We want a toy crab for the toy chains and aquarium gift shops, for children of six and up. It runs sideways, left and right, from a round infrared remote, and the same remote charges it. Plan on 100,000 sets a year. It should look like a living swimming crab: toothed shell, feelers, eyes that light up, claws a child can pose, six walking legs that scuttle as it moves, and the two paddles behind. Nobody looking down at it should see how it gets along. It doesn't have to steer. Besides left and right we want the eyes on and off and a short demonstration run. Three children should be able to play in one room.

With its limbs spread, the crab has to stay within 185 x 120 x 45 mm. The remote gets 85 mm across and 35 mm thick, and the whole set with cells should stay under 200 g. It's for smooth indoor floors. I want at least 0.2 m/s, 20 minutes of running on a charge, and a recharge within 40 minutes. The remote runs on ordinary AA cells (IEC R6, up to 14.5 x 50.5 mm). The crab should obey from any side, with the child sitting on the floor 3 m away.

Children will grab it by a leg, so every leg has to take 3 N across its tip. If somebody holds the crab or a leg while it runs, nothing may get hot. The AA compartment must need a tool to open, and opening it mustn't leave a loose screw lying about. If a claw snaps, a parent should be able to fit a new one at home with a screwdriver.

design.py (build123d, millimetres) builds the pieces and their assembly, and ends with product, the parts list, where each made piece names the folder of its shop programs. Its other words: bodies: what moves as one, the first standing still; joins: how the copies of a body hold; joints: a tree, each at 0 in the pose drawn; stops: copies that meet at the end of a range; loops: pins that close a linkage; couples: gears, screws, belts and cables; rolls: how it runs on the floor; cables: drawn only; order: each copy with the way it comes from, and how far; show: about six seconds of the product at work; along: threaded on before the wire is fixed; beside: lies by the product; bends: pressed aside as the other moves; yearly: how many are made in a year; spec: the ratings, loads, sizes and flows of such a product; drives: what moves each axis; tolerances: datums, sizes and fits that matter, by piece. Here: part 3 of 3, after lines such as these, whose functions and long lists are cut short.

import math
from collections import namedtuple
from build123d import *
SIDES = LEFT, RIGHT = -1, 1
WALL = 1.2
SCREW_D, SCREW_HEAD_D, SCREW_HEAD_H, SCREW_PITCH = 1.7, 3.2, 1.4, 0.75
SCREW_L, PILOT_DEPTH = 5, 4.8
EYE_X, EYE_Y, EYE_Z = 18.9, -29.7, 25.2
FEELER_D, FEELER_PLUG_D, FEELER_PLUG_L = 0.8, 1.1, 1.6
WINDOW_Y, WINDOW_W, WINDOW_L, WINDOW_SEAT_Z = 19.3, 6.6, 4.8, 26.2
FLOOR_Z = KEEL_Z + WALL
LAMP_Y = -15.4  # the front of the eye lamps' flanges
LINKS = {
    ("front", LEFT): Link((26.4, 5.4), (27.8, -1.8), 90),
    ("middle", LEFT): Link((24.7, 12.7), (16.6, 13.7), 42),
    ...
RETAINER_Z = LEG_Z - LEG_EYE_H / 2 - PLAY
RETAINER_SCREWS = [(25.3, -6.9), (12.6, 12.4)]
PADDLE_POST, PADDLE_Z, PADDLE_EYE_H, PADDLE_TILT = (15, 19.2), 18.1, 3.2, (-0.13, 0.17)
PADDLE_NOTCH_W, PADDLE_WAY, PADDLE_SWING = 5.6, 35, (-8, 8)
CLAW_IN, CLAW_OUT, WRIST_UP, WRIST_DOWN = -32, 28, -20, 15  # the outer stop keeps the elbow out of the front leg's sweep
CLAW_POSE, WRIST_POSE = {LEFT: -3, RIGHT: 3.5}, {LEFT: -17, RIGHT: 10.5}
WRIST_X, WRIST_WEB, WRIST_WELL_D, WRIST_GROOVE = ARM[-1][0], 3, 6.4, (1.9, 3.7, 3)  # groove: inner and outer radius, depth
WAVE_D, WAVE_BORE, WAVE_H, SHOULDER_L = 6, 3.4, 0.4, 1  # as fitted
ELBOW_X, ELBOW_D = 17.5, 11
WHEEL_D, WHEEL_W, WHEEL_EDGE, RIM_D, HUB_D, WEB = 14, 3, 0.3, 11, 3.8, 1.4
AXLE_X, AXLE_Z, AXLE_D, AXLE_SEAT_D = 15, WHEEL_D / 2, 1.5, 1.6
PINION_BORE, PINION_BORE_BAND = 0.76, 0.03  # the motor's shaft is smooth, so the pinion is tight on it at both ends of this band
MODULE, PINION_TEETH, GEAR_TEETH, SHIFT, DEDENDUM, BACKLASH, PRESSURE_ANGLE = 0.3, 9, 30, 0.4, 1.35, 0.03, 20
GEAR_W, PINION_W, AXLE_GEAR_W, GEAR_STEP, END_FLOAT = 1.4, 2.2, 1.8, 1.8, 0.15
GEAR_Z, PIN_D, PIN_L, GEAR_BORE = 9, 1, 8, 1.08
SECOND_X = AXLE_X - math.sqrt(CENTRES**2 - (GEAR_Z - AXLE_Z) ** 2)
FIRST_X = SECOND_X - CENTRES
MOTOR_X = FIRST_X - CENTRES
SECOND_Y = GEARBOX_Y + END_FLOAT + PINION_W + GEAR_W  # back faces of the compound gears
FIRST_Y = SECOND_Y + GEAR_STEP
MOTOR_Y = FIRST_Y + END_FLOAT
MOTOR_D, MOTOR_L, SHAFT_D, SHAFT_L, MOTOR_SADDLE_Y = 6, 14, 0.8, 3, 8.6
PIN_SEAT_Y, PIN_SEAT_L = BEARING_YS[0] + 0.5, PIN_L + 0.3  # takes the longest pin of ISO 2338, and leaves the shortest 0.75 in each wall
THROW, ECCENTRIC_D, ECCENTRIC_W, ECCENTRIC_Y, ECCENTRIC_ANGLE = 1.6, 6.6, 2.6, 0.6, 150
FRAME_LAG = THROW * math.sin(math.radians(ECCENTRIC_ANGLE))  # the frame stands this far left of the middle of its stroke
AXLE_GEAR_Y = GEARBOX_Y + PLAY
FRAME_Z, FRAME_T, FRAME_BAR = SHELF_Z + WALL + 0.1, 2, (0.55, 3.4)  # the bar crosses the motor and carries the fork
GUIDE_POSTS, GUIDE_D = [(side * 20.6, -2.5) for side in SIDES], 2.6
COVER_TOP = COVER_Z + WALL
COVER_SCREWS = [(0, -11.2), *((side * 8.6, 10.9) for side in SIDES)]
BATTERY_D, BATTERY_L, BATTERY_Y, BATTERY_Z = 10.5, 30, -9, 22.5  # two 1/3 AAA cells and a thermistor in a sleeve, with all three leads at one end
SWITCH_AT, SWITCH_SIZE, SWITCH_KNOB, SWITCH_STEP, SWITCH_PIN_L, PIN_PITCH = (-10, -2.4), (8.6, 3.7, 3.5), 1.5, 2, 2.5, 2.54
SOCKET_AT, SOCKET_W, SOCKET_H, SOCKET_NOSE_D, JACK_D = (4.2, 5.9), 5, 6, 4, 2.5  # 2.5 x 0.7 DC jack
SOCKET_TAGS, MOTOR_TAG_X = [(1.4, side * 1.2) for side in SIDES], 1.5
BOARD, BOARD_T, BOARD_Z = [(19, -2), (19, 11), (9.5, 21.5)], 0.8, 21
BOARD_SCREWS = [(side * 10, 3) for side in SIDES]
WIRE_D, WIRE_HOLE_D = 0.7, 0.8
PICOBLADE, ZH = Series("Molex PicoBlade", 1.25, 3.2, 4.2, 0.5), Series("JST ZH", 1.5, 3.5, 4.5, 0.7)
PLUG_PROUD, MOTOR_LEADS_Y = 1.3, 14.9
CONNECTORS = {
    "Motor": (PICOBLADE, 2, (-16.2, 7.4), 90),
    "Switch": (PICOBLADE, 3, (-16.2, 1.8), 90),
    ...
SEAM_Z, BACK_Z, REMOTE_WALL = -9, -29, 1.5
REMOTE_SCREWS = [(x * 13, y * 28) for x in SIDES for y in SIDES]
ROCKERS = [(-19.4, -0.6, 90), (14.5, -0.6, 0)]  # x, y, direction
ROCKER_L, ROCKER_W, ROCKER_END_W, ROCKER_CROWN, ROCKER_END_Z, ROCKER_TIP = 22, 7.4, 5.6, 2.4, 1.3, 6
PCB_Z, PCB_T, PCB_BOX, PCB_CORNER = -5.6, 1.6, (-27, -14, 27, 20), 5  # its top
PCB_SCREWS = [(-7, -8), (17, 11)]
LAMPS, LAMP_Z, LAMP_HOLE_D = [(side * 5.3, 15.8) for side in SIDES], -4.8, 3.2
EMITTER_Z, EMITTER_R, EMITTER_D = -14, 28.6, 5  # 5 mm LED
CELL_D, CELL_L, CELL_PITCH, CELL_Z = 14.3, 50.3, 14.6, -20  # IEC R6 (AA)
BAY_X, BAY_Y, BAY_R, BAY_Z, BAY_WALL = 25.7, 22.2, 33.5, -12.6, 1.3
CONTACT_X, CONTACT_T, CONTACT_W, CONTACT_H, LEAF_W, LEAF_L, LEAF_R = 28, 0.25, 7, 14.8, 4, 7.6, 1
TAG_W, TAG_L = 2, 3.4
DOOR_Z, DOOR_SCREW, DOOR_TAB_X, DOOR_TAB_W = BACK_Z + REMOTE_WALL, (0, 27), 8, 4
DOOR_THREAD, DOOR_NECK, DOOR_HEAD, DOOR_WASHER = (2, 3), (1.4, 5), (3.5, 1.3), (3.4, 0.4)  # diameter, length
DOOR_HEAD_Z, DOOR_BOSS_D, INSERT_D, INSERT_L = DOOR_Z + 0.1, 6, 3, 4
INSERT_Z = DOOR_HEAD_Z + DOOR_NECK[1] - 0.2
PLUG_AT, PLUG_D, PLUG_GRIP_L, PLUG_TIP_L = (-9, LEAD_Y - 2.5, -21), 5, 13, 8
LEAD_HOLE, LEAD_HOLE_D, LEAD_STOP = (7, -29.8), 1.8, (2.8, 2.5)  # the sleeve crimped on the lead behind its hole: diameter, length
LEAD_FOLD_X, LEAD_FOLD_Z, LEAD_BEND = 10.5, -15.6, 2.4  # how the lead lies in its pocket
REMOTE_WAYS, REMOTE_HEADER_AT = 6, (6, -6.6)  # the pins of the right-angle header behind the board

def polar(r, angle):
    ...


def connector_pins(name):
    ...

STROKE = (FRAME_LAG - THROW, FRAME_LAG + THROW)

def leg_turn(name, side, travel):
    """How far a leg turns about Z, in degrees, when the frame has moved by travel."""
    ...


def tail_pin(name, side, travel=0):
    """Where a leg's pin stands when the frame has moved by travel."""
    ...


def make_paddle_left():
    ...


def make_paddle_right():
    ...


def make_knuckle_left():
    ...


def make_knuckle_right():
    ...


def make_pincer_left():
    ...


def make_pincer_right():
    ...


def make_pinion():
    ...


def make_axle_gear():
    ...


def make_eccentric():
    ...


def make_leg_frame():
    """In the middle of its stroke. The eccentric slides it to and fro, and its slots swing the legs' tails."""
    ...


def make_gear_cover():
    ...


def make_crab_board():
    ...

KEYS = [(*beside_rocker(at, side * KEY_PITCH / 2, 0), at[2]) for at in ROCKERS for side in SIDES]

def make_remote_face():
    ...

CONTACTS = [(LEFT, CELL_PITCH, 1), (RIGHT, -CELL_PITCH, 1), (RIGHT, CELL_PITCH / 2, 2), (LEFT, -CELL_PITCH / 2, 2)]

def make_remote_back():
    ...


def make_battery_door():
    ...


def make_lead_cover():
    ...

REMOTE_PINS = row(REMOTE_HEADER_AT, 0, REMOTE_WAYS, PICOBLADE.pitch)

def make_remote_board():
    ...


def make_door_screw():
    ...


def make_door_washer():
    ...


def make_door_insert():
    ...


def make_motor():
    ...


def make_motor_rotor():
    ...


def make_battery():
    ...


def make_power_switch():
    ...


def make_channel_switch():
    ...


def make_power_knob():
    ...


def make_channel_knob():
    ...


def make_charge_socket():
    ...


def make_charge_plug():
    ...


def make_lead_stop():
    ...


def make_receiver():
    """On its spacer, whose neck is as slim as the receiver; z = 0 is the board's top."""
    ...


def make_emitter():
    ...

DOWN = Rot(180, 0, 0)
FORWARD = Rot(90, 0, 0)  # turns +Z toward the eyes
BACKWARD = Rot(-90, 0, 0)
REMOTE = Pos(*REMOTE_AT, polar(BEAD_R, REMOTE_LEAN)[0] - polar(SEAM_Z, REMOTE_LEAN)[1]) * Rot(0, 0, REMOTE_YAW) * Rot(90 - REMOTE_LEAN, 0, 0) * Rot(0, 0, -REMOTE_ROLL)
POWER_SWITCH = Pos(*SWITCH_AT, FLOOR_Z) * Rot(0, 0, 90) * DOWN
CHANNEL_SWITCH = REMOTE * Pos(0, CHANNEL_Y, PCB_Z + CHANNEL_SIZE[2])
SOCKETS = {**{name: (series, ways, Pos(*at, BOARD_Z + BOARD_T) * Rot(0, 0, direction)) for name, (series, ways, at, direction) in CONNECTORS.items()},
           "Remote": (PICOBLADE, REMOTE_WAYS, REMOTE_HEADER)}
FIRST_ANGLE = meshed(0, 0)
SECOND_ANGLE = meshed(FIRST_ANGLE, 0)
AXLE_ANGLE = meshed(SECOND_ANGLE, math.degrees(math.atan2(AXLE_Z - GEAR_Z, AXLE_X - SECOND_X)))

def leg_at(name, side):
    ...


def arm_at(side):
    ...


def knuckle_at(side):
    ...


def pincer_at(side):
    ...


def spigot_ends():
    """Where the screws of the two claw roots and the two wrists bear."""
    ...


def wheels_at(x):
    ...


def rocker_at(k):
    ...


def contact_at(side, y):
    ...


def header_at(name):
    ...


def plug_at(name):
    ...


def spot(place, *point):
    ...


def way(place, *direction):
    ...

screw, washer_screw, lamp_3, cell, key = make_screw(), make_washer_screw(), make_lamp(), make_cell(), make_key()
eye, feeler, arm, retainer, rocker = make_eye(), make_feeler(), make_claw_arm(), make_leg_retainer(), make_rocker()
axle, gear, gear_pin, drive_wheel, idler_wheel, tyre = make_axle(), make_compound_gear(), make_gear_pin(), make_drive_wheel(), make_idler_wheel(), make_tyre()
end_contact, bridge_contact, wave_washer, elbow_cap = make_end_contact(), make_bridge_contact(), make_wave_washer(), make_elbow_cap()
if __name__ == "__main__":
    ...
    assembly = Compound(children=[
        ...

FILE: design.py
        Pos(0, 0, 0) * retainer,  # Leg retainer-2
        *[Pos(side * x, y, RETAINER_Z - WALL) * DOWN * screw for side in SIDES for x, y in RETAINER_SCREWS],  # Retainer screw
        Pos(-PADDLE_POST[0], PADDLE_POST[1], PADDLE_Z) * make_paddle_left(),  # Paddle left-1
        Pos(*PADDLE_POST, PADDLE_Z) * make_paddle_right(),  # Paddle right-1
        *[arm_at(side) * arm for side in SIDES],  # Claw arm
        knuckle_at(LEFT) * make_knuckle_left(),  # Knuckle left-1
        knuckle_at(RIGHT) * make_knuckle_right(),  # Knuckle right-1
        *[knuckle_at(side) * Pos(ELBOW_X, 0, 0) * Rot(0, 90, 0) * elbow_cap for side in SIDES],  # Elbow cap
        pincer_at(LEFT) * make_pincer_left(),  # Pincer left-1
        pincer_at(RIGHT) * make_pincer_right(),  # Pincer right-1
        *[place * Pos(0, 0, SHOULDER_L - WAVE_H) * wave_washer for place in spigot_ends()],  # Wave washer
        *[place * washer_screw for place in spigot_ends()],  # Claw screw
        Pos(MOTOR_X, MOTOR_Y, GEAR_Z) * FORWARD * make_motor(),  # Motor-1
        Pos(MOTOR_X, MOTOR_Y, GEAR_Z) * FORWARD * make_motor_rotor(),  # Motor rotor-1
        Pos(MOTOR_X, FIRST_Y - PINION_W, GEAR_Z) * BACKWARD * make_pinion(),  # Pinion-1
        Pos(FIRST_X, FIRST_Y, GEAR_Z) * FORWARD * Rot(0, 0, FIRST_ANGLE) * gear,  # Compound gear-1
        Pos(SECOND_X, SECOND_Y, GEAR_Z) * FORWARD * Rot(0, 0, SECOND_ANGLE) * gear,  # Compound gear-2
        *[Pos(x, PIN_SEAT_Y + (PIN_SEAT_L - PIN_L) / 2, GEAR_Z) * BACKWARD * gear_pin for x in (FIRST_X, SECOND_X)],  # Gear pin
        *[Pos(x, 0, AXLE_Z) * BACKWARD * axle for x in (AXLE_X, -AXLE_X)],  # Axle
        Pos(AXLE_X, AXLE_GEAR_Y + AXLE_GEAR_W, AXLE_Z) * FORWARD * Rot(0, 0, AXLE_ANGLE) * make_axle_gear(),  # Axle gear-1
        Pos(AXLE_X, ECCENTRIC_Y + ECCENTRIC_W, AXLE_Z) * FORWARD * Rot(0, 0, ECCENTRIC_ANGLE) * make_eccentric(),  # Eccentric-1
        *[place * drive_wheel for place in wheels_at(AXLE_X)],  # Drive wheel
        *[place * Pos(0, 0, WHEEL_W / 2) * tyre for place in wheels_at(AXLE_X)],  # Tyre
        *[place * idler_wheel for place in wheels_at(-AXLE_X)],  # Idler wheel
        Pos(-FRAME_LAG, 0, 0) * make_leg_frame(),  # Leg frame-1
        make_gear_cover(),  # Gear cover-1
        *[Pos(x, y, COVER_TOP) * screw for x, y in COVER_SCREWS],  # Cover screw
        POWER_SWITCH * make_power_switch(),  # Power switch-1
        POWER_SWITCH * Pos(SWITCH_STEP / 2, 0, 0) * make_power_knob(),  # Power knob-1
        Pos(*SOCKET_AT, FLOOR_Z) * make_charge_socket(),  # Charge socket-1
        Pos(0, BATTERY_Y, BATTERY_Z) * Rot(0, 90, 0) * make_battery(),  # Battery-1
        Pos(0, 0, BOARD_Z) * make_crab_board(),  # Crab board-1
        Pos(0, WINDOW_Y, BOARD_Z + BOARD_T) * make_receiver(),  # Receiver-1
        header_at("Motor"),  # Motor header-1
        plug_at("Motor"),  # Motor plug-1
        header_at("Switch"),  # Switch header-1
        plug_at("Switch"),  # Switch plug-1
        header_at("Eye"),  # Eye header-1
        plug_at("Eye"),  # Eye plug-1
        header_at("Battery"),  # Battery header-1
        plug_at("Battery"),  # Battery plug-1
        header_at("Socket"),  # Socket header-1
        plug_at("Socket"),  # Socket plug-1
        *[Pos(x, y, BOARD_Z + BOARD_T) * screw for x, y in BOARD_SCREWS],  # Board screw
        *[Pos(side * EYE_X, LAMP_Y + 1, EYE_Z) * FORWARD * lamp_3 for side in SIDES],  # Eye lamp
        REMOTE * make_remote_face(),  # Remote face-1
        REMOTE * make_remote_back(),  # Remote back-1
        *[REMOTE * Pos(x, y, BAY_Z) * DOWN * screw for x, y in REMOTE_SCREWS],  # Remote screw
        *[rocker_at(k) * rocker for k in range(len(ROCKERS))],  # Rocker
        REMOTE * Pos(0, 0, PCB_Z - PCB_T) * make_remote_board(),  # Remote board-1
        *[REMOTE * Pos(x, y, PCB_Z - PCB_T) * DOWN * screw for x, y in PCB_SCREWS],  # Remote board screw
        *[REMOTE * Pos(x, y, PCB_Z) * Rot(0, 0, angle) * key for x, y, angle in KEYS],  # Key
        CHANNEL_SWITCH * make_channel_switch(),  # Channel switch-1
        CHANNEL_SWITCH * Pos(-SWITCH_STEP, 0, 0) * make_channel_knob(),  # Channel knob-1
        REMOTE * Pos(*LAMPS[0], LAMP_Z) * lamp_3,  # Red lamp-1
        REMOTE * Pos(*LAMPS[1], LAMP_Z) * lamp_3,  # Green lamp-1
        header_at("Remote"),  # Remote header-1
        plug_at("Remote"),  # Remote plug-1
        REMOTE * Pos(0, EMITTER_R, EMITTER_Z) * BACKWARD * make_emitter(),  # Emitter-1
        *[contact_at(side, y) * end_contact for side, y, cells in CONTACTS if cells == 1],  # End contact
        *[contact_at(side, y) * bridge_contact for side, y, cells in CONTACTS if cells == 2],  # Bridge contact
        *[REMOTE * Pos(0, k * CELL_PITCH, CELL_Z) * Rot(0, -90 if k else 90, 0) * Pos(0, 0, -CELL_L / 2) * cell for k in (-1, 0, 1)],  # Cell
        REMOTE * make_battery_door(),  # Battery door-1
        REMOTE * Pos(*DOOR_SCREW, INSERT_Z) * DOWN * make_door_insert(),  # Door insert-1
        REMOTE * Pos(*DOOR_SCREW, INSERT_Z) * DOWN * make_door_washer(),  # Door washer-1

        REMOTE * Pos(*DOOR_SCREW, DOOR_HEAD_Z) * DOWN * make_door_screw(),  # Door screw-1
        REMOTE * Pos(*PLUG_AT) * Rot(0, 90, 0) * make_charge_plug(),  # Charge plug-1
        REMOTE * Pos(*LEAD_HOLE, BAY_Z + BAY_WALL) * make_lead_stop(),  # Lead stop-1
        REMOTE * make_lead_cover(),  # Lead cover-1
    ])


# The product

def made(folder, material, finish, **more):
    return {"folder": folder, "material": material, "finish": finish, **more}


def bought(name, material, finish, grams, **more):
    return {"bought": name, "material": material, "finish": finish, "grams": grams, **more}


def copies(name, count):
    return [f"{name}-{k + 1}" for k in range(count)]


def hinge(name, on, at, axis, **more):
    return {"name": name, "type": "hinge", "on": on, "moves": name, "at": list(at), "axis": list(axis), **more}


def slide(name, on, at, axis, travel, **more):
    return {"name": name, "type": "slide", "on": on, "moves": name, "at": list(at), "axis": list(axis), "range": list(travel), **more}


def put(names, direction=None, travel=30, **more):
    return {"put": [names] if isinstance(names, str) else names, **({"from": list(direction), "travel": travel} if direction else {}), **more}


def wire(colour, points, place=Location()):
    """A lead through points, each with the way it runs there."""
    return {"d": WIRE_D, "finish": f"{colour} plastic", "through": [["shell", spot(place, *at), way(place, *Vector(to).normalized())] for at, to in points]}


def swing(leg, side):
    """From furthest forward to furthest back."""
    low, high = sorted(side * leg_turn(leg, side, travel) for travel in STROKE)
    return [round(low - 0.1, 1), round(high + 0.1, 1)]


ORANGE, BLACK, CHARCOAL, NATURAL = "#f2620f plastic", "black plastic", "#2f2b3a plastic", "white plastic"
X, Y, Z, AHEAD, UNDER = (1, 0, 0), (0, 1, 0), (0, 0, 1), (0, -1, 0), (0, 0, -1)
HANDS = {LEFT: "left", RIGHT: "right"}
NUMBER = {LEFT: 1, RIGHT: 2}
ALL_LEGS = [(f"{name} leg {HANDS[side]}", name, side) for name, side in LINKS]
CELL_CONTACTS = [*copies("End contact", 2), *copies("Bridge contact", 2)]
CRAB_HEADERS = [f"{name} header-1" for name in CONNECTORS]
STAGE, RUN_TURNS = GEAR_TEETH / PINION_TEETH, 2
TAPPING = {"bought": f"TAPPING {SCREW_D}x{SCREW_L}"}
MOTOR = "coreless motor 6 x 14, 2.4 V, 3.7 ohm, 0.94 mNm/A"
CLAW_SCREW = "washer-head shoulder tapping screw 1.7 x 5, head 6, with captive single-wave spring washer 0.15, free height 0.65"
BOARD_TOP, PCB_BACK = BOARD_Z + BOARD_T, PCB_Z - PCB_T
FRONT, BEHIND = way(REMOTE, *Z), way(REMOTE, *UNDER)

joints = [
    hinge("drive axle", "shell", (AXLE_X, 0, AXLE_Z), Y),
    hinge("idler axle", "shell", (-AXLE_X, 0, AXLE_Z), Y),
    hinge("second gear", "shell", (SECOND_X, SECOND_Y, GEAR_Z), Y),
    hinge("first gear", "shell", (FIRST_X, FIRST_Y, GEAR_Z), Y),
    hinge("motor", "shell", (MOTOR_X, MOTOR_Y, GEAR_Z), Y),
    slide("leg frame", "shell", (0, GUIDE_POSTS[0][1], FRAME_Z + FRAME_T / 2), X, STROKE),
    *(hinge(name, "shell", spot(leg_at(leg, side), 0, 0, 0), (0, 0, side), range=swing(leg, side)) for name, leg, side in ALL_LEGS),
    *(hinge(f"paddle {hand}", "shell", (side * PADDLE_POST[0], PADDLE_POST[1], PADDLE_Z), (0, 0, side), range=list(PADDLE_SWING)) for side, hand in HANDS.items()),
    slide("power knob", "shell", spot(POWER_SWITCH, 0, 0, -1), way(POWER_SWITCH, *X), (-SWITCH_STEP, 0), holds_by=["Power knob-1", "Power switch-1"]),
    slide("channel knob", "shell", spot(CHANNEL_SWITCH, 0, 0, -1), way(CHANNEL_SWITCH, *X), (0, 2 * SWITCH_STEP), holds_by=["Channel knob-1", "Channel switch-1"]),
    *(hinge(name, "shell", spot(rocker_at(k), 0, 0, 0), way(rocker_at(k), *Y), range=[-ROCKER_TIP, ROCKER_TIP], holds_by="hand")  # the keys centre them
      for k, name in enumerate(("mode rocker", "travel rocker"))),
]
for side, hand in HANDS.items():
    arm_copy = f"Claw arm-{NUMBER[side]}"
    joints += [
        hinge(f"claw {hand}", "shell", spot(arm_at(side), 0, 0, 0), (0, 0, side), range=[CLAW_IN - CLAW_POSE[side], CLAW_OUT - CLAW_POSE[side]], holds_by=[arm_copy, "Belly-1"],
              after={f"wrist {hand}": -WRIST_POSE[side]}),
        hinge(f"wrist {hand}", f"claw {hand}", spot(arm_at(side), WRIST_X, 0, 0), way(arm_at(side), side, 0, 0), range=[WRIST_UP - WRIST_POSE[side], WRIST_DOWN - WRIST_POSE[side]],
              holds_by=[f"Knuckle {hand}-1", arm_copy]),
    ]
STOPS = {"power knob": ["Power knob-1", "Power switch-1"], "channel knob": ["Channel knob-1", "Channel switch-1"], "mode rocker": ["Rocker-1", "Remote board-1"], "travel rocker": ["Rocker-2", "Remote board-1"],
         **{f"paddle {hand}": [f"Paddle {hand}-1", "Belly-1"] for hand in HANDS.values()}, **{joint["name"]: joint["holds_by"] for joint in joints[-4:]}}


def into_plug(name, k):
    """The end of a lead: it comes out from under the board, loops round its edge and drops into way k of a plug."""
    (x, y), top = connector_pins(name)[k], BOARD_TOP + CONNECTORS[name][0].height + PLUG_PROUD
    side = math.copysign(1, x)
    return [((x + side * LOOP_R, y, LANE_Z), (side, 0, 0)), ((x + side * 2 * LOOP_R, y, LANE_Z + LOOP_R), Z), ((x + side * 2 * LOOP_R, y, top), Z),
            ((x + side * LOOP_R, y, top + LOOP_R), (-side, 0, 0)), ((x, y, top), UNDER)]


LOOP_R, LANE_Z = 3 * WIRE_D, COVER_TOP + 2.3
cables = []
for k, (side, colour) in enumerate(zip(SIDES, ("red", "blue"))):
    x = MOTOR_X + side * MOTOR_TAG_X
    cables.append(wire(colour, [((x, MOTOR_Y + MOTOR_L + 0.2, GEAR_Z), Y), ((x, MOTOR_LEADS_Y, GEAR_Z + LOOP_R), Z), ((x, MOTOR_LEADS_Y, COVER_TOP), Z),
                                ((MOTOR_X - 3.8, MOTOR_LEADS_Y + side * 0.6, LANE_Z), (-1, -0.2, 0)), *into_plug("Motor", k)]))
for k, (colour, (u, v)) in enumerate(zip(("red", "black"), SOCKET_TAGS)):
    x, y = SOCKET_AT[0] + u, SOCKET_AT[1] + v
    cables.append(wire(colour, [((x, y, FLOOR_Z + SOCKET_H + 1.5), Z), ((x, y, COVER_TOP), Z), ((x + 2.1, y + 0.9, LANE_Z), (1, 0.4, 0)), *into_plug("Socket", k)]))
for k, colour in enumerate(("white", "red", "yellow")):
    x, pin_y, y = SWITCH_AT[0], SWITCH_AT[1] + (k - 1) * PIN_PITCH, SWITCH_AT[1] + (k - 1) * 1.6
    cables.append(wire(colour, [((x, pin_y, FLOOR_Z + SWITCH_SIZE[2] + SWITCH_PIN_L), Z), ((x, y, FRAME_Z + 1), Z), ((x, y, COVER_TOP), Z), ((x - 2.1, y + 0.8, LANE_Z), (-1, 0.5, 0)), *into_plug("Switch", k)]))
for k, colour in enumerate(("red", "black", "white")):
    y, z = BATTERY_Y + 3.6, BATTERY_Z - 1.5 + k
    cables.append(wire(colour, [((BATTERY_L / 2, y, z), X), ((BATTERY_L / 2 + 2.3, y, z), X), ((BATTERY_L / 2 + 5.6 + k, y + 3, z + 0.5), (0.1, 1, 0.3)), *into_plug("Battery", k)[2:]]))
for k, (colour, (x, y)) in enumerate(zip(("green", "black", "black", "green"), connector_pins("Eye"))):
    side, outer = (LEFT, RIGHT)[k // 2], colour == "green"
    leg_x, top = side * (EYE_X + (1.25 if outer else -1.25)), BOARD_TOP + PICOBLADE.height + PLUG_PROUD
    lane = top + LOOP_R + (0 if outer else 1.2)
    cables.append(wire(colour, [((leg_x, LAMP_Y + 5, EYE_Z), Y), ((leg_x - side * 0.6, -6, EYE_Z + 1.6), (-side * 0.3, 1, 0.5)), ((side * 12, -1.4 if outer else -2.6, lane), (-side, 0.3, 0)),
                                ((x + side * (lane - top), y, lane), (-side, 0, 0)), ((x, y, top), UNDER)]))
# The remote's leads lie in loops behind its board, so that they can be plugged in with its halves apart.
LOOP_Z, HIGH_Z = BAY_Z + TAG_L - 1.3, PCB_BACK - PICOBLADE.width / 2
MOUTH_AT = REMOTE_HEADER_AT[1] + 0.5 - PICOBLADE.height - PLUG_PROUD
WAYS = [((x, MOUTH_AT, HIGH_Z), Y) for x, y in REMOTE_PINS]
(plus_x, plus_y), (minus_x, minus_y) = ((side * (CONTACT_X - CONTACT_T), y) for side, y, cells in CONTACTS[:2])
cables.append(wire("red", [((plus_x, plus_y, LOOP_Z), (1, -0.6, 0)), ((-24, 4, LOOP_Z), AHEAD), ((-22, -15, LOOP_Z), (0.5, -1, 0)), ((-6, -20, LOOP_Z), X), WAYS[0]], REMOTE))
cables.append(wire("black", [((minus_x, minus_y, LOOP_Z), (-1, 0.8, 0)), ((24, -5, LOOP_Z), Y), ((21, -2, LOOP_Z), (-1, 0, 0)), ((18, -6, LOOP_Z), AHEAD), ((13, -17, LOOP_Z), (-1, 0, 0)), WAYS[5]], REMOTE))
for side, colour, end in zip((RIGHT, LEFT), ("red", "black"), WAYS[1:3]):
    x, apart = side * 1.25, side * PICOBLADE.pitch / 2
    cables.append(wire(colour, [((x, EMITTER_R - 1, EMITTER_Z), AHEAD), ((x, 25.3, EMITTER_Z + 1.7), (0, -0.35, 1)), ((x, 22.6, LOOP_Z + 0.7), AHEAD), ((x, 14, LOOP_Z), AHEAD), ((apart - 12, 0, LOOP_Z), AHEAD),
                                ((apart - 4, -11.4, LOOP_Z + 0.6), (0.4, -1, 0.1)), ((0.8, MOUTH_AT - 4.6 + apart, HIGH_Z + 1), X), end], REMOTE))
# The charge lead reaches 85 mm from its hole, and lies folded beside the plug.
for side, colour, end in zip(SIDES, ("red", "black"), WAYS[3:5]):
    (u, v), (px, py, pz), r, apart = LEAD_HOLE, PLUG_AT, LEAD_BEND, side * WIRE_D / 2
    lane, stop_z = v + apart, BAY_Z + BAY_WALL + LEAD_STOP[1]
    points = [(end[0], AHEAD), ((end[0][0] - 1, -17 - apart, HIGH_Z + 1.6), (-0.6, -1, 0.4)), ((-6, -21 - 2 * apart, stop_z + 3), (-1, 0, 0)), ((2 * apart - 9.5, -25, stop_z + 3), AHEAD), ((-5, lane + apart, stop_z + 3), X),
              ((u - 3, lane, stop_z + 3), X), ((u, lane, stop_z), UNDER), ((u, lane, BAY_Z), UNDER), ((u - r, lane, LEAD_FOLD_Z), (-1, 0, 0))]
    for k, turn in enumerate(SIDES):
        z = LEAD_FOLD_Z - 2 * r * k
        points += [((turn * LEAD_FOLD_X, lane, z), (turn, 0, 0)), ((turn * (LEAD_FOLD_X + r), lane, z - r), UNDER), ((turn * LEAD_FOLD_X, lane, z - 2 * r), (-turn, 0, 0))]
    points += [((px, lane + 1, LEAD_FOLD_Z - 4 * r), (-1, 0.2, 0)), ((px - 4.5, py - 1 + apart, pz - 2.2), (0, 0.4, 1)), ((px, py + apart, pz), X)]
    cables.append(wire(colour, points, REMOTE))


def rolled_in(name, pinion_x, x, z):
    """A gear comes down beside the pinion that drives it, and rolls about their pitch point into its seat."""
    share = PINION_TEETH / (PINION_TEETH + GEAR_TEETH)
    pitch_point = [pinion_x + (x - pinion_x) * share, 0, GEAR_Z + (z - GEAR_Z) * share]
    return put(name, turn={"at": pitch_point, "axis": list(AHEAD), "angle": 12}, path=[[0.6, 0, 0.2], [0, 0, 30]])


product = {
    "name": "Infrared toy crab with remote",
    "yearly": 100000,
    "pieces": {
        "Belly": made("belly", "ABS", ORANGE),
        "Carapace": made("carapace", "ABS", ORANGE),
        "Eye": made("eye", "PC", "#1c1016 plastic"),  # tinted, so that the lamp shines through
        "Feeler": made("feeler", "PA6", BLACK, flexible=True),
        "Window": made("window", "PC", "#1c1a26 plastic"),  # dyed to pass infrared only
        **{name.capitalize(): made(name.replace(" ", "_"), "ABS", ORANGE) for name, leg, side in ALL_LEGS},
        **{f"{name} {hand}": made(f"{name.lower()}_{hand}", "ABS", ORANGE) for name in ("Paddle", "Knuckle", "Pincer") for hand in HANDS.values()},
        "Claw arm": made("claw_arm", "ABS", ORANGE),
        "Elbow cap": made("elbow_cap", "ABS", ORANGE),
        "Leg retainer": made("leg_retainer", "ABS", ORANGE),
        "Gear cover": made("gear_cover", "ABS", "light grey plastic"),
        **{name: made(name.lower().replace(" ", "_"), "acetal (POM)", NATURAL) for name in ("Pinion", "Axle gear", "Eccentric", "Leg frame", "Drive wheel", "Idler wheel")},
        "Compound gear": made("compound_gear", "PA6", NATURAL),
        "Tyre": made("tyre", "rubber NR", "black rubber"),
        "Axle": made("axle", "cold-heading steel C10C", "nickel"),
        "Crab board": made("crab_board", "FR4", "green plastic"),
        **{name: made(name.lower().replace(" ", "_"), "ABS", CHARCOAL) for name in ("Remote face", "Remote back", "Battery door", "Lead cover")},
        "Rocker": made("rocker", "ABS", "chrome"),  # vacuum metallised and lacquered
        "End contact": made("end_contact", "stainless spring steel 301", "nickel", flexible=True),
        "Bridge contact": made("bridge_contact", "stainless spring steel 301", "nickel", flexible=True),
        "Remote board": made("remote_board", "FR4", "green plastic"),
        **{f"{name} screw": TAPPING for name in ("Shell", "Retainer", "Cover", "Board", "Remote", "Remote board")},
        "Claw screw": bought(CLAW_SCREW, "steel", "zinc steel", 0.2, threads=[{"male": True, "d": SCREW_D, "pitch": -SCREW_PITCH, "from": [0, 0, 0], "to": [0, 0, -SCREW_L]}]),
        "Wave washer": bought(CLAW_SCREW, "spring steel", "blackened steel", 0.02),
        "Door screw": bought("captive pan-head screw M2 x 8, necked", "steel", "zinc steel", 0.2,
                             threads=[{"male": True, "d": DOOR_THREAD[0], "pitch": 0.4, "from": [0, 0, -DOOR_NECK[1]], "to": [0, 0, -DOOR_NECK[1] - DOOR_THREAD[1]]}]),
        "Door washer": bought("push-on retaining washer for M2, nylon, 1.4 x 3.4 x 0.4", "PA6", NATURAL, 0.01, flexible=True),
        "Door insert": {"bought": f"INSERT M{DOOR_THREAD[0]}x{INSERT_L}"},
        **{f"{name} {half}": bought(f"{series.name} connector, {ways} ways, keyed, 1 A: {half}", "PA6", NATURAL, round(0.02 * (ways + 1), 2))
           for name, (series, ways, place) in SOCKETS.items() for half in ("header", "plug")},
        "Gear pin": {"bought": f"ISO2338 {PIN_D}x{PIN_L}"},
        "Motor": bought(MOTOR, "steel", "nickel", 1.3),
        "Motor rotor": bought(MOTOR, "steel", "copper", 0.4),
        "Battery": bought("NiMH battery pack 2.4 V 80 mAh with 10k NTC thermistor", "steel", "#2a8a4a plastic", 7),
        "Power switch": bought("slide switch SS12D00, 1P2T with detent, 0.5 A", "steel", "nickel", 0.25),
        "Power knob": bought("slide switch SS12D00, 1P2T with detent, 0.5 A", "PA6", BLACK, 0.05),
        "Channel switch": bought("slide switch 1P3T with detent, 2 mm steps, surface mount", "steel", BLACK, 0.35),
        "Channel knob": bought("slide switch 1P3T with detent, 2 mm steps, surface mount", "PA6", BLACK, 0.05),
        "Charge socket": bought("DC socket 2.5 x 0.7, 0.5 A", "PA6", BLACK, 0.4),
        "Charge plug": bought("DC plug 2.5 x 0.7, 0.5 A", "PVC", BLACK, 1),
        "Lead stop": bought("crimp sleeve 2.8 x 2.5", "aluminium", "aluminium", 0.04),
        "Receiver": bought("infrared receiver module 38 kHz, 2.0 to 3.6 V, top view, leaded, on a stepped spacer 9 mm high", "PC", BLACK, 0.3),
        "Eye lamp": {"bought": "LED 3", "finish": "red plastic"},
        "Red lamp": {"bought": "LED 3", "finish": "#8a1830 plastic"},
        "Green lamp": {"bought": "LED 3", "finish": "#1f7a52 plastic"},
        "Emitter": bought("infrared LED 5 mm, 940 nm, pulsed, 0.03 W", "PC", "#77748a plastic", 0.3),
        "Key": bought("silicone key dome with carbon pill, 6 mm", "silicone", "light grey rubber", 0.05),
        "Cell": {"bought": "CELL AA", "grams": 23},
    },
    "tolerances": {"Pinion": {"features": [{"at": [0, 0, PINION_W / 2], "d": PINION_BORE, "size": [-PINION_BORE_BAND, PINION_BORE_BAND]}]}},
    "bodies": {
        "shell": ["Belly-1", "Carapace-1"],
        "drive axle": ["Axle-1", "Axle gear-1", "Eccentric-1", *copies("Drive wheel", 2), *copies("Tyre", 2)],
        "idler axle": ["Axle-2", *copies("Idler wheel", 2)],
        "second gear": ["Compound gear-2"],
        "first gear": ["Compound gear-1"],
        "motor": ["Motor rotor-1", "Pinion-1"],
        "leg frame": ["Leg frame-1"],
        **{name: [f"{name.capitalize()}-1"] for name, leg, side in ALL_LEGS},
        **{f"paddle {hand}": [f"Paddle {hand}-1"] for hand in HANDS.values()},
        **{f"claw {hand}": [f"Claw arm-{NUMBER[side]}", f"Wave washer-{NUMBER[side] + 2}", f"Claw screw-{NUMBER[side] + 2}"] for side, hand in HANDS.items()},
        **{f"wrist {hand}": [f"Knuckle {hand}-1", f"Pincer {hand}-1", f"Elbow cap-{NUMBER[side]}"] for side, hand in HANDS.items()},
        "power knob": ["Power knob-1"],
        "channel knob": ["Channel knob-1"],
        "mode rocker": ["Rocker-1"],
        "travel rocker": ["Rocker-2"],
    },
    "joins": [
        *([name, "Carapace-1", "glue"] for name in (*copies("Eye", 2), *copies("Feeler", 2), "Window-1")),
        *([name, "Axle-1", "press"] for name in ("Axle gear-1", "Eccentric-1", *copies("Drive wheel", 2))),
        *([name, "Axle-2", "press"] for name in copies("Idler wheel", 2)),
        *([tyre, rim, "press"] for tyre, rim in zip(copies("Tyre", 2), copies("Drive wheel", 2))),
        ["Pinion-1", "Motor rotor-1", "press"],
        *([f"Pincer {hand}-1", f"Knuckle {hand}-1", "glue"] for hand in HANDS.values()),
        *([f"Elbow cap-{NUMBER[side]}", f"Knuckle {hand}-1", "glue"] for side, hand in HANDS.items()),  # a claw is changed whole, by the screw at its root
        ["Motor-1", "Belly-1", "glue"],
        *([name, "Belly-1", "glue"] for name in copies("Eye lamp", 2)),
        *([name, "Crab board-1", "solder"] for name in ("Receiver-1", *CRAB_HEADERS)),
        *([f"{name} plug-1", f"{name} header-1", "press"] for name in SOCKETS),  # held by their contacts' grip
        *([name, "Remote board-1", "solder"] for name in ("Channel switch-1", "Red lamp-1", "Green lamp-1", "Remote header-1")),
        *([name, "Remote board-1", "press"] for name in copies("Key", 4)),  # their soft pegs are pulled through
        *([name, "Remote back-1", "press"] for name in CELL_CONTACTS),  # barbed, in wedge slots
        ["Door insert-1", "Remote back-1", "press"],  # set in hot
        ["Door washer-1", "Door screw-1", "press"],  # pushed on; its lips grip the neck
        ["Lead cover-1", "Remote back-1", "snap"],  # two barbs, 0.7 deep, with 60 degree backs; about 5 N at its tab lifts it
    ],
    "joints": joints,
    "stops": [{"joint": joint["name"], "at": end, "between": STOPS[joint["name"]]} for joint in joints if joint["name"] in STOPS for end in joint["range"]],
    "couples": [
        {"follows": "second gear", "drive": "drive axle", "ratio": -STAGE, "between": ["Compound gear-2", "Axle gear-1"]},
        {"follows": "first gear", "drive": "second gear", "ratio": -STAGE, "between": ["Compound gear-1", "Compound gear-2"]},
        {"follows": "motor", "drive": "first gear", "ratio": -STAGE, "between": ["Pinion-1", "Compound gear-1"]},
    ],
    "loops": [
        {"between": ["leg frame", "drive axle"], "type": "slot", "at": [AXLE_X - FRAME_LAG, ECCENTRIC_Y + ECCENTRIC_W / 2, AXLE_Z + polar(THROW, ECCENTRIC_ANGLE)[0]], "axis": Y, "along": Z},
        *({"between": ["leg frame", name], "type": "slot", "at": [*tail_pin(leg, side), FRAME_Z + FRAME_T / 2], "axis": Z, "along": [*polar(1, LINKS[leg, side].slot), 0]}
          for name, leg, side in ALL_LEGS),
    ],
    "bends": [*([f"Key-{k + 1}", f"Rocker-{k // 2 + 1}"] for k in range(len(KEYS))), *([f"Feeler-{NUMBER[side]}", f"{name} {hand}-1"] for side, hand in HANDS.items() for name in ("Pincer", "Knuckle"))],
    # At 2.4 V the motor runs free at 23,500 rpm; with the pack, fuse and shunt in series it stalls at 0.5 A and 0.47 mNm. 37 to 1 at 60% gives 635 rpm (0.47 m/s) and 10 mNm.
    # The tyres slip at about 1.5 mNm.
    "drives": [{"joint": "drive axle", "by": ["Motor-1", "Motor rotor-1"], "rated": 0.004, "peak": 0.01, "speed": 3810}],
    "beside": ["Lead cover-1"],
    "rolls": {"along": X, "wheels": [["drive axle", *copies("Tyre", 2)], ["idler axle", *copies("Idler wheel", 2)]], "driven_by": "drive axle"},
    # Crab, 2.4 V rail: the NiMH pack (0.24 A mean, 0.5 A at stall; red, black and the thermistor's white) feeds the board through a resettable fuse and the power switch,
    #   which is the only stop and, when off, joins the pack to the charger. Motor: a bridge of four MOSFETs (4 A) that the controller ramps up, red and blue pair; over 0.3 A
    #   in its shunt for 0.5 s, the controller cuts it until the key is let go. Eye lamps: the controller's output through a resistor each, green and black pairs.
    #   Receiver: on the board, to the controller's input; the first command after switch-on sets the channel. All leads are 30 AWG and end in keyed plugs; none crosses a joint.
    # Crab, charge inlet, 3.3 to 6 V from the socket, red and black pair: behind a MOSFET against wrong polarity, a charger chip gives 0.2 A until the pack reaches 2.92 V,
    #   tops it up for 4.5 minutes and stops. It also stops at 3.13 V, above 44 and below 6 degrees C.
    # Remote, 4.5 V rail: three AA cells feed its board through a MOSFET against wrong polarity and a resettable fuse, red and black pair. Emitter: a transistor, 75 mA pulses.
    #   Charge lead: the fused cells, always on; a shunt in its return tells the controller to light the green lamp.
    #   The travel rocker runs the crab left or right. The mode rocker starts the demonstration run (up) and switches the eye lamps (down).
    "cables": cables,
    "order": [
        put("Belly-1"),
        *(put(f"{name.capitalize()}-1", UNDER) for name, leg, side in ALL_LEGS),
        put(copies("Leg retainer", 2), UNDER),
        put(copies("Retainer screw", 4), UNDER),
        {"group": "motor", "steps": [put(["Motor-1", "Motor rotor-1"]), put("Pinion-1", AHEAD, 6)]},
        put("@motor", Z),
        *({"group": f"gear {k}", "steps": [put(f"Compound gear-{k}"), put(f"Gear pin-{k}", AHEAD, 12)]} for k in (1, 2)),
        rolled_in("@gear 1", MOTOR_X, FIRST_X, GEAR_Z),
        rolled_in("@gear 2", FIRST_X, SECOND_X, GEAR_Z),
        {"group": "axle", "steps": [put("Axle-1"), put("Axle gear-1", AHEAD, 10), put("Eccentric-1", Y, 12), put("Drive wheel-1", AHEAD, 6), put("Drive wheel-2", Y, 6), put("Tyre-1", AHEAD, 6), put("Tyre-2", Y, 6)]},
        rolled_in("@axle", SECOND_X, AXLE_X, AXLE_Z),
        {"group": "idler", "steps": [put("Axle-2"), put("Idler wheel-1", AHEAD, 6), put("Idler wheel-2", Y, 6)]},
        put("@idler", Z),
        put(["Power switch-1", "Power knob-1"], Z),
        put("Charge socket-1", Z),
        put("Leg frame-1", Z),
        put("Gear cover-1", Z),
        put(copies("Cover screw", 3), Z),
        put(["Paddle left-1", "Paddle right-1"], Z),
        put("Battery-1", Z),
        {"group": "board", "steps": [put("Crab board-1"), put(["Receiver-1", *CRAB_HEADERS], Z, 6)]},
        put("@board", Z),
        put(copies("Board screw", 2), Z),
        put(copies("Eye lamp", 2), Z),
        put([f"{name} plug-1" for name in CONNECTORS], Z, 10),
        {"group": "back", "steps": [put("Carapace-1"), put("Window-1", UNDER), put(copies("Eye", 2), AHEAD, 12)]},
        put("@back", Z),
        put(copies("Shell screw", 4), UNDER),
        *(step for side, hand in HANDS.items() for step in (
            {"group": f"{hand} claw", "steps": [
                put(f"Claw arm-{NUMBER[side]}"),
                *(put(name, way(arm_at(side), *X), 20) for name in (f"Knuckle {hand}-1", [f"Claw screw-{NUMBER[side] + 2}", f"Wave washer-{NUMBER[side] + 2}"], f"Elbow cap-{NUMBER[side]}")),
                put(f"Pincer {hand}-1", way(pincer_at(side), *X), 10)]},
            put(f"@{hand} claw", UNDER, 40))),
        *(put([f"Claw screw-{k}", f"Wave washer-{k}"], UNDER) for k in (1, 2)),
        *(put(f"Feeler-{NUMBER[side]}", path=[[0, -FEELER_PLUG_L - 1, 0], [-side * 7, 0, 0], [0, 0, 20]]) for side in SIDES),
        {"group": "remote", "steps": [
            put("Remote face-1"),
            put(copies("Rocker", 2), BEHIND),
            {"group": "keyboard", "steps": [put("Remote board-1"), put(["Channel switch-1", "Channel knob-1"], FRONT, 10), put(["Red lamp-1", "Green lamp-1"], FRONT, 10), put(copies("Key", 4), FRONT, 10),
                                           put("Remote header-1", BEHIND, 10)]},
            put("@keyboard", BEHIND),
            put(copies("Remote board screw", 2), BEHIND),
            put("Remote plug-1", way(REMOTE, *AHEAD), 5),
            {"group": "bay", "steps": [put("Remote back-1"), put("Door insert-1", BEHIND, 12), put("Emitter-1", path=[way(REMOTE, 0, -3.7, 0), way(REMOTE, 0, 0, 15)]),
                                       put(CELL_CONTACTS, BEHIND), put("Lead stop-1", FRONT, 10)]},
            put("@bay", BEHIND),
            put(copies("Remote screw", 4), BEHIND),
            put("Charge plug-1", BEHIND),  # its lead was threaded and crimped before the halves were shut
            put("Lead cover-1", BEHIND),
            *(put(name, BEHIND) for name in copies("Cell", 3)),
            put("Door washer-1", BEHIND),
            put("Battery door-1", turn={"at": spot(REMOTE, 0, -BAY_Y, BACK_Z + 0.7), "axis": way(REMOTE, -1, 0, 0), "angle": 12}, path=[way(REMOTE, 0, 2, -0.5), way(REMOTE, 0, 0, -20)]),
            put("Door screw-1", BEHIND)]},
        put("@remote", X, 80),
    ],
    "show": [
        {"move": {"mode rocker": -5}, "seconds": 0.2},
        {"light": True, "seconds": 0.2},
        {"move": {"wrist left": 22, "wrist right": -22, "claw left": 20, "claw right": 15, "mode rocker": 0, "travel rocker": -5}, "seconds": 0.8},
        {"move": {"drive axle": -360 * RUN_TURNS}, "seconds": 2, "steady": True},
        {"move": {"wrist left": 0, "wrist right": 0, "claw left": 0, "claw right": 0, "travel rocker": 5}, "seconds": 0.8},
        {"move": {"drive axle": 0}, "seconds": 2, "steady": True},
    ],
    "spec": {"grams": 170, "volts": 2.4, "run_hours": 0.33, "loads": [{"joint": name, "newtons": 3} for name, leg, side in ALL_LEGS]},
}
